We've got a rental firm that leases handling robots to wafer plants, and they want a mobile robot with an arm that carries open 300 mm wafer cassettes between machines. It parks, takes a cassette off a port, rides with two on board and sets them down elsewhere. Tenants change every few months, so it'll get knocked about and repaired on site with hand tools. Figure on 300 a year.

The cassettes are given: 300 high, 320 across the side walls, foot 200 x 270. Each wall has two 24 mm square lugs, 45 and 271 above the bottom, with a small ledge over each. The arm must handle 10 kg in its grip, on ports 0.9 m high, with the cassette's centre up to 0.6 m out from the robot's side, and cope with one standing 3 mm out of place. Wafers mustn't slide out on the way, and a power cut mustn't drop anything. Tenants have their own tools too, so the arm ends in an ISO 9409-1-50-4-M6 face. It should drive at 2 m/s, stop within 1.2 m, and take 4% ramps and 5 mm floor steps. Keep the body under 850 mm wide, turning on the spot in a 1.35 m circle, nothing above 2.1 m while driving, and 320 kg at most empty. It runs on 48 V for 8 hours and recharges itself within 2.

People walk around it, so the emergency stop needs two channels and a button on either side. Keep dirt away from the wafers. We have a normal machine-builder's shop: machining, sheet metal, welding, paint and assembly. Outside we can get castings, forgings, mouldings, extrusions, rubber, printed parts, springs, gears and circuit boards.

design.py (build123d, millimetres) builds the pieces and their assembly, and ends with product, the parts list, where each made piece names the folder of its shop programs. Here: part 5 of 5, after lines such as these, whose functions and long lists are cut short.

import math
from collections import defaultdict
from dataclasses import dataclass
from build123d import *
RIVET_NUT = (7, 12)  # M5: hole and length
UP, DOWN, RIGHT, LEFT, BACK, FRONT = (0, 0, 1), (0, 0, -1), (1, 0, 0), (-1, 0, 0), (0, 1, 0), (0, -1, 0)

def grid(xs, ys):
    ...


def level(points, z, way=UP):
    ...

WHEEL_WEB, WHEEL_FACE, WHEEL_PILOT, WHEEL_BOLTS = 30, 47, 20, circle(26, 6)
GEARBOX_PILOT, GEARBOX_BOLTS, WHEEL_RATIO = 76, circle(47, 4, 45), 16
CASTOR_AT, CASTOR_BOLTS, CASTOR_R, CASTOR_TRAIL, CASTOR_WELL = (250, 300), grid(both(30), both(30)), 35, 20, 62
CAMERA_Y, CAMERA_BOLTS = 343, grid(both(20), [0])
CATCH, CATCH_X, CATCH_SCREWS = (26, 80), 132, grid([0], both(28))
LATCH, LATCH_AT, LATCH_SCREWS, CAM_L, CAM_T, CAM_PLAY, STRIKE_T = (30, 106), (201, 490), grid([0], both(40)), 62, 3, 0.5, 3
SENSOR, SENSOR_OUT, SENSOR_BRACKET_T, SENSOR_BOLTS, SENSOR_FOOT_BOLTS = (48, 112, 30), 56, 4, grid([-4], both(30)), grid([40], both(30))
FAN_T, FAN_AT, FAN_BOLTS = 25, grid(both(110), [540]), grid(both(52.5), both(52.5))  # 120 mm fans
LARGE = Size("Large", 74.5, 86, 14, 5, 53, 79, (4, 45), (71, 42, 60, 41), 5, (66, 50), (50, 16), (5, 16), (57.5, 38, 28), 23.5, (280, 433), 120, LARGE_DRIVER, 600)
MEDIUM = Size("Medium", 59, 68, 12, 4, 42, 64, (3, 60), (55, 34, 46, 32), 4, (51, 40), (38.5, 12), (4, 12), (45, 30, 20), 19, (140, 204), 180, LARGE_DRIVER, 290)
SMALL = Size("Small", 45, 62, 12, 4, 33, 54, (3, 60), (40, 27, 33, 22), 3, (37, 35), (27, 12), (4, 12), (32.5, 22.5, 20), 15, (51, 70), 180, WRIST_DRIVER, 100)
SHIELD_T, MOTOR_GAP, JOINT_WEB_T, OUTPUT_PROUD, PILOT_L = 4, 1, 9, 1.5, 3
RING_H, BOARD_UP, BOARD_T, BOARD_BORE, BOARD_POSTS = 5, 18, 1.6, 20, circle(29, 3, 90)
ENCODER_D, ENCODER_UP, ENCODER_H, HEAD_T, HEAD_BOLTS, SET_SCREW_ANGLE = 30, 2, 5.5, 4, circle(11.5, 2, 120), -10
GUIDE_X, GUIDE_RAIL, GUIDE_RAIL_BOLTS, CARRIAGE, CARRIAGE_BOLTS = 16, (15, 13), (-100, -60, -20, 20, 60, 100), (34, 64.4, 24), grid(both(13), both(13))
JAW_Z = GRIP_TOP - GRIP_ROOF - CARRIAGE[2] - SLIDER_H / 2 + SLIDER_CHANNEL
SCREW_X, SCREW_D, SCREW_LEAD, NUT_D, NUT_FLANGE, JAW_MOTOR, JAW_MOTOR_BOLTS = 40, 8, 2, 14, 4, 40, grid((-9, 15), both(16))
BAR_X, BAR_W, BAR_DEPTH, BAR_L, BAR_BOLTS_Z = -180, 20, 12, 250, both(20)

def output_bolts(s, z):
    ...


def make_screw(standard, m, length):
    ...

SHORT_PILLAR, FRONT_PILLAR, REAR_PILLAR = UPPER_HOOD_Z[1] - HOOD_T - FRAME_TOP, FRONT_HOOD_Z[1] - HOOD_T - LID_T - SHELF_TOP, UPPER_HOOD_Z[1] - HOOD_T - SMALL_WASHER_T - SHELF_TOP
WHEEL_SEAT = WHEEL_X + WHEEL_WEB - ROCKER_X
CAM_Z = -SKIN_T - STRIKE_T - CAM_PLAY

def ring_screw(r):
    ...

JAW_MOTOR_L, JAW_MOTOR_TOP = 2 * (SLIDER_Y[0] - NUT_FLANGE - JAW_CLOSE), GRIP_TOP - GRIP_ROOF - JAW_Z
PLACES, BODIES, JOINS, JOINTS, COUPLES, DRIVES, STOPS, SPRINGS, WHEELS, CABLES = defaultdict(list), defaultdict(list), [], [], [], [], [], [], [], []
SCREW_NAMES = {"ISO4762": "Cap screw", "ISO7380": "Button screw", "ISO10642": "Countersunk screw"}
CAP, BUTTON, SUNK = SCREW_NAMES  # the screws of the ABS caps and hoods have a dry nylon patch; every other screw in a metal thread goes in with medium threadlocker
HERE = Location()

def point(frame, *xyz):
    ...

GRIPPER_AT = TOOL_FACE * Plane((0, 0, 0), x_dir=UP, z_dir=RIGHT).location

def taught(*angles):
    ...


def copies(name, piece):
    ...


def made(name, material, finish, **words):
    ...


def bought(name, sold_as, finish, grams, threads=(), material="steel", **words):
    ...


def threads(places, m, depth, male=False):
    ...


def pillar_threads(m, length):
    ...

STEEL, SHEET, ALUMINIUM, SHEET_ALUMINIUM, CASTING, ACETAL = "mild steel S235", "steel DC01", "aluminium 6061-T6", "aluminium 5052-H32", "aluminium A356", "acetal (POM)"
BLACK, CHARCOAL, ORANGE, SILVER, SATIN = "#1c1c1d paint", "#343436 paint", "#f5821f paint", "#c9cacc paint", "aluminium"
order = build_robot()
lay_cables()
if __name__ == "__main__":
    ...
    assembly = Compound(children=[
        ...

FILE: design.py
        *copies("Cap screw M4x20", make_screw(CAP, 4, 20)),  # Cap screw M4x20
        *copies("Cap screw M4x40", make_screw(CAP, 4, 40)),  # Cap screw M4x40
        *copies("Cap screw M5x10", make_screw(CAP, 5, 10)),  # Cap screw M5x10
        *copies("Cap screw M5x12", make_screw(CAP, 5, 12)),  # Cap screw M5x12
        *copies("Cap screw M5x14", make_screw(CAP, 5, 14)),  # Cap screw M5x14
        *copies("Cap screw M5x16", make_screw(CAP, 5, 16)),  # Cap screw M5x16
        *copies("Cap screw M5x50", make_screw(CAP, 5, 50)),  # Cap screw M5x50
        *copies("Cap screw M6x10", make_screw(CAP, 6, 10)),  # Cap screw M6x10
        *copies("Cap screw M6x12", make_screw(CAP, 6, 12)),  # Cap screw M6x12
        *copies("Cap screw M6x14", make_screw(CAP, 6, 14)),  # Cap screw M6x14
        *copies("Cap screw M6x16", make_screw(CAP, 6, 16)),  # Cap screw M6x16
        *copies("Cap screw M6x20", make_screw(CAP, 6, 20)),  # Cap screw M6x20
        *copies("Cap screw M6x55", make_screw(CAP, 6, 55)),  # Cap screw M6x55
        *copies("Cap screw M8x16", make_screw(CAP, 8, 16)),  # Cap screw M8x16
        *copies("Cap screw M8x20", make_screw(CAP, 8, 20)),  # Cap screw M8x20
        *copies("Cap screw M8x25", make_screw(CAP, 8, 25)),  # Cap screw M8x25
        *copies("Cap screw M10x40", make_screw(CAP, 10, 40)),  # Cap screw M10x40
        *copies("Countersunk screw M4x12", make_screw(SUNK, 4, 12)),  # Countersunk screw M4x12
        *copies("Countersunk screw M5x16", make_screw(SUNK, 5, 16)),  # Countersunk screw M5x16
        *copies("Countersunk screw M10x25", make_screw(SUNK, 10, 25)),  # Countersunk screw M10x25
    ])
    pieces = {
        **made("Chassis floor", STEEL, BLACK),
        **made("Bulkhead", STEEL, BLACK),
        **made("Pivot lug", STEEL, BLACK),
        **made("Battery web", STEEL, BLACK),
        **made("Castor shelf", STEEL, BLACK),
        **made("Chassis post", STEEL, BLACK),
        **made("Rear side plate", STEEL, BLACK),
        **made("Nose rail", STEEL, BLACK),
        **made("Front side plate", STEEL, BLACK),
        **made("Rocker", STEEL, BLACK),
        **made("Rocker sleeve", STEEL, BLACK),
        **made("Spring seat", STEEL, BLACK),
        **made("Pivot pin", "steel C45", "blackened steel"),
        **made("Rocker spring", "spring steel", "blackened steel"),
        **made("Spring bracket", STEEL, BLACK),
        **made("Wheel hub", ALUMINIUM, CHARCOAL),
        **made("Tread", "TPU", "#262626 plastic"),
        **made("Battery tray", STEEL, BLACK),
        **made("Power board", "FR4", "green plastic"),
        **made("Hood lid", SHEET, BLACK),
        **made("Front hood", "ABS", "#2c2c2e plastic"),
        **made("Left middle hood", "ABS", "#2c2c2e plastic"),
        **made("Right middle hood", "ABS", "#2c2c2e plastic"),
        **made("Rear hood", "ABS", "#2c2c2e plastic"),
        **made("Rear belt", SHEET, ORANGE),
        **made("Front belt", SHEET, ORANGE),
        **made("Wheel arch", SHEET_ALUMINIUM, CHARCOAL),
        **made("Skirt", ALUMINIUM, CHARCOAL),
        **made("Top tray", STEEL, BLACK),
        **made("Cabinet floor", ALUMINIUM, BLACK),
        **made("Bottom rail", STEEL, BLACK),
        **made("Cross rail", STEEL, BLACK),
        **made("Frame post", STEEL, BLACK),
        **made("Top rail", STEEL, BLACK),
        **made("Seam post", STEEL, BLACK),
        **made("Floor tab", STEEL, BLACK),
        **made("Deck tab", STEEL, BLACK),
        **made("Deck", ALUMINIUM, BLACK),
        **made("Pedestal flange", ALUMINIUM, BLACK),
        **made("Pedestal tube", ALUMINIUM, SILVER),
        **made("Pedestal panel", SHEET_ALUMINIUM, SILVER),
        **made("Pedestal duct", SHEET_ALUMINIUM, SILVER),
        **made("Pedestal head", ALUMINIUM, SILVER),
        **made("Front skin", SHEET, ORANGE),
        **made("Door strike", STEEL, BLACK),
        **made("Door", SHEET, ORANGE),
        **made("Hatch", SHEET, ORANGE),
        **made("Hatch field", SHEET, ORANGE),
        **made("Latch cam", STEEL, "zinc steel"),
        **made("Stop pocket", SHEET, BLACK),
        **made("Rear skin", SHEET, ORANGE),
        **made("Side skin", SHEET, ORANGE),
        **made("Sensor pocket", SHEET, BLACK),
        **made("Sensor bracket", STEEL, BLACK),
        **made("Nest ring", ALUMINIUM, BLACK),
        **made("Nest tray", SHEET_ALUMINIUM, CHARCOAL),
        **made("Nest wedge", ALUMINIUM, CHARCOAL),
        **made("Seat plate", ALUMINIUM, CHARCOAL),
        **made("Nest guide", ACETAL, "#8e8e90 plastic"),
        **made("Back stop", ACETAL, "black plastic"),
        **made("Nest rail", ALUMINIUM, CHARCOAL),
        **made("Arm foot", ALUMINIUM, SATIN),
        **made("Large glide ring", ACETAL, "white plastic"),
        **made("Large housing", CASTING, SILVER),
        **made("Large rotor shaft", "steel C45", "steel"),
        **made("Large shield", ALUMINIUM, "aluminium"),
        **made("Large output flange", ALUMINIUM, "aluminium"),
        **made("Large wire tube", ALUMINIUM, "aluminium"),
        **made("Brake star", "steel C45", "blackened steel"),
        **made("Friction washer", "phosphor bronze", "bronze"),
        **made("Heat bridge", ALUMINIUM, "aluminium"),
        **made("Large servo board", "FR4", "green plastic"),
        **made("Servo board", "FR4", "green plastic"),
        **made("Cable guide", "PA6", "white plastic"),
        **made("Large cap gasket", "rubber EPDM", "#77787a plastic"),
        **made("Large cap", "ABS", "#d4d5d7 plastic"),
        **made("Large band", "rubber NBR", "#a4a5a8 plastic"),
        **made("Upper arm cone", ALUMINIUM, SATIN),
        **made("Upper arm tube", ALUMINIUM, SATIN),
        **made("Upper hose clamp", ACETAL, "#38383a plastic"),
        **made("Upper arm collar", ALUMINIUM, SATIN),
        **made("Medium housing", CASTING, SILVER),
        **made("Medium rotor shaft", "steel C45", "steel"),
        **made("Medium shield", ALUMINIUM, "aluminium"),
        **made("Medium output flange", ALUMINIUM, "aluminium"),
        **made("Medium wire tube", ALUMINIUM, "aluminium"),
        **made("Medium cap gasket", "rubber EPDM", "#77787a plastic"),
        **made("Medium cap", "ABS", "#d4d5d7 plastic"),
        **made("Medium band", "rubber NBR", "#a4a5a8 plastic"),
        **made("Medium glide ring", ACETAL, "white plastic"),
        **made("Elbow", CASTING, SILVER),
        **made("Forearm tube", ALUMINIUM, SATIN),
        **made("Forearm hose clamp", ACETAL, "#38383a plastic"),
        **made("Forearm collar", ALUMINIUM, SATIN),
        **made("Small housing", CASTING, SILVER),
        **made("Small rotor shaft", "steel C45", "steel"),
        **made("Small shield", ALUMINIUM, "aluminium"),
        **made("Small output flange", ALUMINIUM, "aluminium"),
        **made("Small wire tube", ALUMINIUM, "aluminium"),
        **made("Small cap gasket", "rubber EPDM", "#77787a plastic"),
        **made("Small cap", "ABS", "#d4d5d7 plastic"),
        **made("Small band", "rubber NBR", "#a4a5a8 plastic"),
        **made("Small glide ring", ACETAL, "white plastic"),
        **made("Tool flange", ALUMINIUM, SATIN),
        **made("Gripper housing", ALUMINIUM, SATIN),
        **made("Slider", ALUMINIUM, SATIN),  # the wipers would rub paint off
        **made("Jaw wiper", "rubber EPDM", "#2a2a2a rubber"),
        **made("Gripper cover", SHEET_ALUMINIUM, SATIN),
        **made("Yoke", ALUMINIUM, SATIN),
        **made("Hanger", ALUMINIUM, SATIN),
        **made("Jaw arm", ALUMINIUM, CHARCOAL),
        **made("Jaw bar", ALUMINIUM, CHARCOAL),
        **made("Contact pad", ACETAL, "#444446 plastic"),
        **bought("Rivet nut", "rivet nut M5, thin head", "zinc steel", 2, threads([HERE], 5, RIVET_NUT[1])),
        **bought("Castor plate", "swivel castor 70 x 30, 250 kg", "zinc steel", 500, threads(level(CASTOR_BOLTS, 0), 8, 8)),
        **bought("Castor fork", "swivel castor 70 x 30, 250 kg", "zinc steel", 300),
        **bought("Castor wheel", "swivel castor 70 x 30, 250 kg", "black plastic", 200, material="plastic"),
        **bought("Rubber buffer", "rubber buffer 30 x 15 with M8 stud", "black rubber", 22, threads([HERE], 8, 6, True), "rubber"),
        **bought("Pivot bush", "flanged sintered bronze bush 16 x 22 x 19", "bronze", 28, material="bronze"),
        **bought("Wheel gear motor", "wheel servo motor 48 V 400 W with brake, safety encoder and planetary gearbox 16:1", BLACK, 3600, threads(level(GEARBOX_BOLTS, 0), 6, 10)),
        **bought("Wheel motor rotor", "wheel servo motor 48 V 400 W with brake, safety encoder and planetary gearbox 16:1", "steel", 600),
        **bought("Wheel gearbox output", "wheel servo motor 48 V 400 W with brake, safety encoder and planetary gearbox 16:1", "blackened steel", 1300, threads(level(WHEEL_BOLTS, WHEEL_SEAT), 8, 16)),
        **bought("Short hood pillar", "hexagon spacer M5 x 50, male and female", "zinc steel", 18, pillar_threads(5, SHORT_PILLAR)),
        **bought("Battery", "slide-in lithium iron phosphate battery 48 V 40 Ah with management board, protection, thermistor, power switch input, switched charge port and 60 A fuse", "#30507a paint", 19000),
        **bought("Floor camera", "floor code camera with ring light 24 V 4 W", BLACK, 220, threads(level(CAMERA_BOLTS, 0), 4, 10), "aluminium"),
        **bought("Navigation computer", "navigation computer with inertial sensor and radio 24 V 25 W", "aluminium", 1100, material="aluminium"),
        **bought("Laser scanner", "safety laser scanner 24 V 4 W with two safety outputs (OSSD)", BLACK, 700, material="aluminium"),
        **bought("Sounder", "alarm sounder 24 V 3 W", "black plastic", 90, material="plastic"),
        **bought("Wheel drive", "two-axis servo drive 48 V 2 x 30 A with brake outputs, two-channel safe stop 1, safe torque off and safe speed limit in reverse", "aluminium", 1000, material="aluminium"),
        **bought("Main contactor", "DC contactor 48 V 100 A with precharge and mirror contact, coil 24 V", "black plastic", 350, material="plastic"),
        **bought("Charging block", "charging contact block 60 V 40 A", "black plastic", 380, material="plastic"),
        **bought("Charging contact", "charging contact block 60 V 40 A", "copper", 28, material="copper"),
        **bought("Board pillar", "hexagon spacer M3 x 18, male and female", "zinc steel", 3, pillar_threads(3, BOARD_UP)),
        **bought("Front hood pillar", "hexagon spacer M5 x 75, male and female", "zinc steel", 30, pillar_threads(5, FRONT_PILLAR)),
        **bought("Rear hood pillar", "hexagon spacer M5 x 120, male and female", "zinc steel", 50, pillar_threads(5, REAR_PILLAR)),
        **bought("Carrier stop button", "emergency stop button 22 mm, low head", "#d8242c plastic", 25, threads([HERE], 22, 14, True), "plastic"),
        **bought("Contact block", "contact block, two normally closed, with ring nut", "black plastic", 30, threads([HERE], 22, 14), "plastic"),
        **bought("Push button", "lit push button 16 mm 24 V", "#404042 plastic", 12, threads([HERE], 16, 20, True), "plastic"),
        **bought("Panel nut M16", "panel nut M16x1", "black plastic", 2, threads([Pos(0, 0, 4)], 16, 4), "plastic"),
        **bought("Bumper edge", "self-adhesive two-channel safety edge 50 x 10", "#2a2a2a rubber", 350, material="rubber"),
        **bought("Cabinet edge", "self-adhesive two-channel safety edge 15 x 20", "#2a2a2a rubber", 150, material="rubber"),
        **bought("Harness sleeve", "rubber cable sleeve 50 x 45", "black rubber", 10, material="rubber"),
        **bought("Arm controller", "arm controller 48 V DC 30 A, 60 A peak, with brake chopper, safety inputs and safe speed limit", "aluminium", 4300, material="aluminium"),
        **bought("DIN rail", "DIN rail 35 x 7.5", "zinc steel", 130),
        **bought("Safety relay", "configurable two-channel safety relay 24 V with OSSD inputs, contactor monitoring, instant and delayed outputs, with rail clip", "yellow plastic", 280, material="plastic"),
        **bought("Arm contactor", "DC contactor 48 V 63 A with precharge and mirror contact, coil 24 V, with rail clip", "grey plastic", 450, material="plastic"),
        **bought("Converter", "DC converter 48 V to 24 V 10 A, with rail clip", "aluminium", 900, material="plastic"),
        **bought("Network switch", "Ethernet switch with PoE, 5 ports 24 V 3 W, with rail clip", "grey plastic", 250, material="plastic"),
        **bought("Fuse holder", "fuse holder with 30 A slow and 10 A fuses, with rail clip", "grey plastic", 130, material="plastic"),
        **bought("Hinge leaf", "concealed weld-on hinge", "steel", 40),
        **bought("Hinge knuckle", "concealed weld-on hinge", "steel", 25),
        **bought("Touch screen", "touch screen 7 inch, PoE 6 W", "#262628 plastic", 600, material="plastic"),
        **bought("Hatch pull", "flush pull 26 x 80 with brass inserts", "#8c1c1c plastic", 14, threads(level(CATCH_SCREWS, 0, DOWN), 4, 6), "plastic"),
        **bought("Magnetic catch", "magnetic catch 30 N", "black plastic", 25, material="plastic"),
        **bought("Card reader", "card reader for a 22 mm hole 5 V 1 W", "#222224 plastic", 35, threads([HERE], 22, 20, True), "plastic"),
        **bought("Panel nut M22", "panel nut M22x1.5", "black plastic", 3, threads([Pos(0, 0, 5)], 22, 5), "plastic"),
        **bought("Latch body", "quarter-turn latch with friction detent", "#c8c8ca paint", 120, threads(level(LATCH_SCREWS, 0, DOWN), 4, 7), "zinc"),
        **bought("Latch spindle", "quarter-turn latch with friction detent", "#c8c8ca paint", 20, threads(level([(0, 0)], CAM_Z - CAM_T, DOWN), 5, 12), "zinc"),
        **bought("Signal light", "LED signal light with smoked lens 24 V 5 W", "#343436 plastic", 220, material="plastic"),
        **bought("Cabinet stop button", "emergency stop button 22 mm", "#d8242c plastic", 35, threads([HERE], 22, 14, True), "plastic"),
        **bought("Fan", "fan 120 x 25 with filter 24 V 3 W", "black plastic", 160, threads(level(FAN_BOLTS, 0), 4, FAN_T), "plastic"),
        **bought("Fan guard", "wire finger guard 120", "zinc steel", 35),
        **bought("Grommet", "rubber grommet 12 x 6", "black rubber", 1, material="rubber"),
        **bought("Side sensor", "depth camera, PoE 3 W", "#3a3a3c paint", 190, threads(level(SENSOR_BOLTS, 0, DOWN), 4, 8), "aluminium"),
        **bought("Nest grommet", "rubber grommet 20 x 14", "black rubber", 2, material="rubber"),
        **bought("Nest lamp", "indicator lamp 16 mm 24 V", "white plastic", 12, threads([HERE], 16, 20, True), "plastic"),
        **bought("Seat sensor", "photoelectric sensor 24 V", "black plastic", 20, material="plastic"),
        **bought("Large stator", "frameless servo motor 115 x 28, 48 V 4 N m 22 A", "copper", 900),
        **bought("Large magnet ring", "frameless servo motor 115 x 28, 48 V 4 N m 22 A", "steel", 230),
        **bought("Large flexspline", "strain wave reducer size 32, 100:1, with crossed roller bearing, lip seal and face O-rings", "steel", 1150),
        **bought("Large circular spline", "strain wave reducer size 32, 100:1, with crossed roller bearing, lip seal and face O-rings", "steel", 900, threads(output_bolts(LARGE, -OUTPUT_PROUD), LARGE.bolt, 12)),
        **bought("Large wave generator", "strain wave reducer size 32, 100:1, with crossed roller bearing, lip seal and face O-rings", "steel", 200),
        **bought("Motor encoder ring", "magnetic encoder ring 36 x 24 on a hub", "blackened steel", 18),
        **bought("Brake solenoid", "brake solenoid with sprung pin 48 V 2 W", "zinc steel", 18),
        **bought("Brake pin", "brake solenoid with sprung pin 48 V 2 W", "steel", 2),
        **bought("Large brake spring", f"nested wave spring 31 x 24.4, {LARGE.brake_spring} N at 2 mm", "steel", 3),
        **bought("Medium brake spring", f"nested wave spring 31 x 24.4, {MEDIUM.brake_spring} N at 2 mm", "steel", 2),
        **bought("Small brake spring", f"nested wave spring 31 x 24.4, {SMALL.brake_spring} N at 2 mm", "steel", 1),
        **bought("Circlip", "circlip DIN 471 24 x 1.2", "blackened steel", 2, material="spring steel", flexible=True),
        **bought("Shield seal", "FKM shaft seal 25 x 32 x 4", "#5a3a2a rubber", 2, material="rubber"),
        **bought("Output seal", "FKM shaft seal 22 x 28 x 4", "#5a3a2a rubber", 2, material="rubber"),
        **bought("Wire bush", "polyamide cable bush 13 x 11 with rounded mouth", "white plastic", 0.4, material="plastic"),
        **bought("Heat pad", "self-adhesive silicone heat pad 43 x 12 x 1.2, 6 W/mK", "#b0b4b8 rubber", 2, material="silicone"),
        **bought("Bus tie", "cable tie 2.5 x 100", "black plastic", 0.3, material="plastic", flexible=True),
        **bought("Wrist bus tie", "cable tie 2.5 x 100", "black plastic", 0.3, material="plastic", flexible=True),
        **bought("Output encoder ring", "rotor of an inductive absolute encoder 30 x 16, on a hub", "aluminium", 8, threads([ring_screw(ENCODER_D / 2)], 3, 7), "aluminium"),
        **bought("Encoder head", "stator of an inductive absolute encoder 30 x 17, 17 bit, 3.3 V, with plug lead", "green plastic", 4, threads(level(HEAD_BOLTS, 0), 2.5, HEAD_T), "aluminium"),
        **bought("Medium stator", "frameless servo motor 90 x 20, 48 V 2 N m 16 A", "copper", 380),
        **bought("Medium magnet ring", "frameless servo motor 90 x 20, 48 V 2 N m 16 A", "steel", 110),
        **bought("Medium flexspline", "strain wave reducer size 25, 100:1, with crossed roller bearing, lip seal and face O-rings", "steel", 560),
        **bought("Medium circular spline", "strain wave reducer size 25, 100:1, with crossed roller bearing, lip seal and face O-rings", "steel", 420, threads(output_bolts(MEDIUM, -OUTPUT_PROUD), MEDIUM.bolt, 12)),
        **bought("Medium wave generator", "strain wave reducer size 25, 100:1, with crossed roller bearing, lip seal and face O-rings", "steel", 110),
        **bought("Small stator", "frameless servo motor 65 x 20, 48 V 0.75 N m 6.5 A", "copper", 190),
        **bought("Small magnet ring", "frameless servo motor 65 x 20, 48 V 0.75 N m 6.5 A", "steel", 70),
        **bought("Small flexspline", "strain wave reducer size 17, 100:1, with crossed roller bearing, lip seal and face O-rings", "steel", 220),
        **bought("Small circular spline", "strain wave reducer size 17, 100:1, with crossed roller bearing, lip seal and face O-rings", "steel", 170, threads(output_bolts(SMALL, -OUTPUT_PROUD), SMALL.bolt, 12)),
        **bought("Small wave generator", "strain wave reducer size 17, 100:1, with crossed roller bearing, lip seal and face O-rings", "steel", 45),
        **bought("Carriage", "ball guide size 15 with long carriages, 260 long, tapped from below, with two carriages", "steel", 170, threads(level(CARRIAGE_BOLTS, -CARRIAGE[2], DOWN), 4, 5)),
        **bought("Guide rail", "ball guide size 15 with long carriages, 260 long, tapped from below, with two carriages", "steel", 330, threads(level(grid([0], GUIDE_RAIL_BOLTS), 0), 4, 8)),
        **bought("Jaw motor", "servo motor 48 V 0.3 N m with encoder and right and left hand lead screw Tr8x2", BLACK, 340, threads(level(JAW_MOTOR_BOLTS, JAW_MOTOR_TOP), 4, 9)),
        **bought("Jaw screw", "servo motor 48 V 0.3 N m with encoder and right and left hand lead screw Tr8x2", "steel", 120),
        **bought("Jaw nut", "servo motor 48 V 0.3 N m with encoder and right and left hand lead screw Tr8x2", "bronze", 18, material="bronze"),
        **bought("Cable sleeve", "rubber cable sleeve 8 x 4", "black rubber", 1, material="rubber"),
        **bought("Gripper module", "servo drive module 48 V 3 A with CAN", "aluminium", 110, material="aluminium"),
        **bought("Cassette", "open cassette for 25 wafers of 300 mm", "#2e2e30 plastic", 2200, material="plastic", prop=True),
        "Pin clip": {"bought": "DIN6799 12"},
        "Washer M5": {"bought": "ISO7089 M5"},
        "Washer M10": {"bought": "ISO7089 M10"},
        "Frame dowel": {"bought": "ISO2338 6x16"},
        "Set screw": {"bought": "ISO4026 M3x6"},
        "Foot dowel": {"bought": "ISO2338 6x16"},
        "Clinch stud": {"bought": "STUD M4x10"},
        "Nut M4": {"bought": "ISO4032 M4"},
        "Bearing outer ring": {"bought": "BEARING 6805"},
        "Bearing inner ring": {"bought": "BEARING 6805"},
        "Tool dowel": {"bought": "ISO2338 6x12"},
        "Jaw dowel": {"bought": "ISO2338 4x12"},
        **{name: {"bought": name.replace(kind, standard)} for name in PLACES for standard, kind in SCREW_NAMES.items() if name.startswith(kind)},
    }
    product = {
        "name": "Mobile manipulator for wafer cassettes",
        "yearly": 300,
        "pieces": pieces,
        "bodies": BODIES,
        "joins": JOINS,
        "joints": JOINTS,
        "stops": STOPS,
        "couples": COUPLES,
        "springs": SPRINGS,
        "drives": DRIVES,
        "tools": [{"on": "Tool flange-1", "at": point(GRIPPER_AT, BAR_X, 0, JAW_Z), "payload_kg": 10}],  # 16 kg at the flange, less the gripper and its overhang
        "rolls": {"along": list(FRONT), "wheels": WHEELS},
        # 48 V, battery, 60 A fuse, switched on by the last push button: main contactor -> wheel drive -> each wheel motor and its brake (8 mm cable, 28 A peak) and its encoder (4 mm cable).
        #   Charging block -> the battery's charge port, which is dead until the dock answers.
        #   30 A slow fuse -> arm contactor -> arm controller -> bus of 2 x 4 mm2 and CAN, on XT60 plugs (30 A, 60 A in bursts), through the large servo boards of base, shoulder and elbow.
        #   These three joints together at rated torque take 24 A plus the windings' losses at the half speed that the controller allows; its chopper burns what they give back.
        #   15 A fuse on the elbow's board -> bus of 2 x 1.5 mm2 and CAN, on XT30 plugs (15 A), through the wrists' servo boards -> gripper module -> jaw motor. The three wrists take 14 A at rated torque and speed.
        #   Each servo board drives its stator (three leads) and brake solenoid and feeds its encoder head, all on keyed plugs; a chip on its underside reads the motor's ring.
        # 24 V 10 A, converter behind a 10 A fuse: safety relay, network switch, and the power board, which feeds computer and sounder.
        #   The computer feeds and reads scanner, floor camera, the first two push buttons and wheel drive (CAN). The switch feeds screen and side sensors (PoE), the screen the card reader.
        #   The arm controller feeds fans, signal lights, nest lamps and seat sensors.
        # Stop circuit, two channels throughout and with no computer in it. Into the safety relay: the scanner's safety outputs, on a cable of their own; the two cabinet stop buttons;
        #   the cabinet's two safety edges; and by way of the power board the carrier's stop button and its two safety edges.
        #   The relay's instant outputs go by cables of their own to the wheel drive's safe stop input and to the arm controller's safety input: both brake at once, then take the torque off and close their brakes.
        #   The third push button resets the relay, through the contactors' mirror contacts, so a welded contactor prevents the restart.
        "cables": CABLES,
        "order": order,
        "show": [
            {"move": {"roll": 500}, "seconds": 1.2},
            {"move": taught(61, -8, -12, -44, 120, -16), "seconds": 1.6},
            {"move": taught(54, -42, -18, -80, 127, -12), "seconds": 0.8},
            {"move": taught(64, -39, -33, -97, 117, -18), "seconds": 0.4},
            {"move": taught(72, -39, -42, -113, 110, -25), "seconds": 0.3},
            {"move": taught(78.16, -41.98, -48.81, -133.46, 104.83, -36.73), "seconds": 0.4},
            {"move": {"far jaw": 34.6}, "seconds": 0.7},
            {"move": taught(78.21, -41.6, -48.93, -133.32, 104.79, -36.86), "seconds": 0.2},
            {"move": {**taught(78.86, -36.85, -50.23, -131.41, 104.29, -38.45), "cassette": 30}, "seconds": 0.4},
            {"move": {**taught(79.5, -32, -51.22, -129.22, 103.79, -40.18), "cassette": 60}, "seconds": 0.4},
        ],
        "spec": {"grams": 280000, "volts": 48, "run_hours": 8},
    }
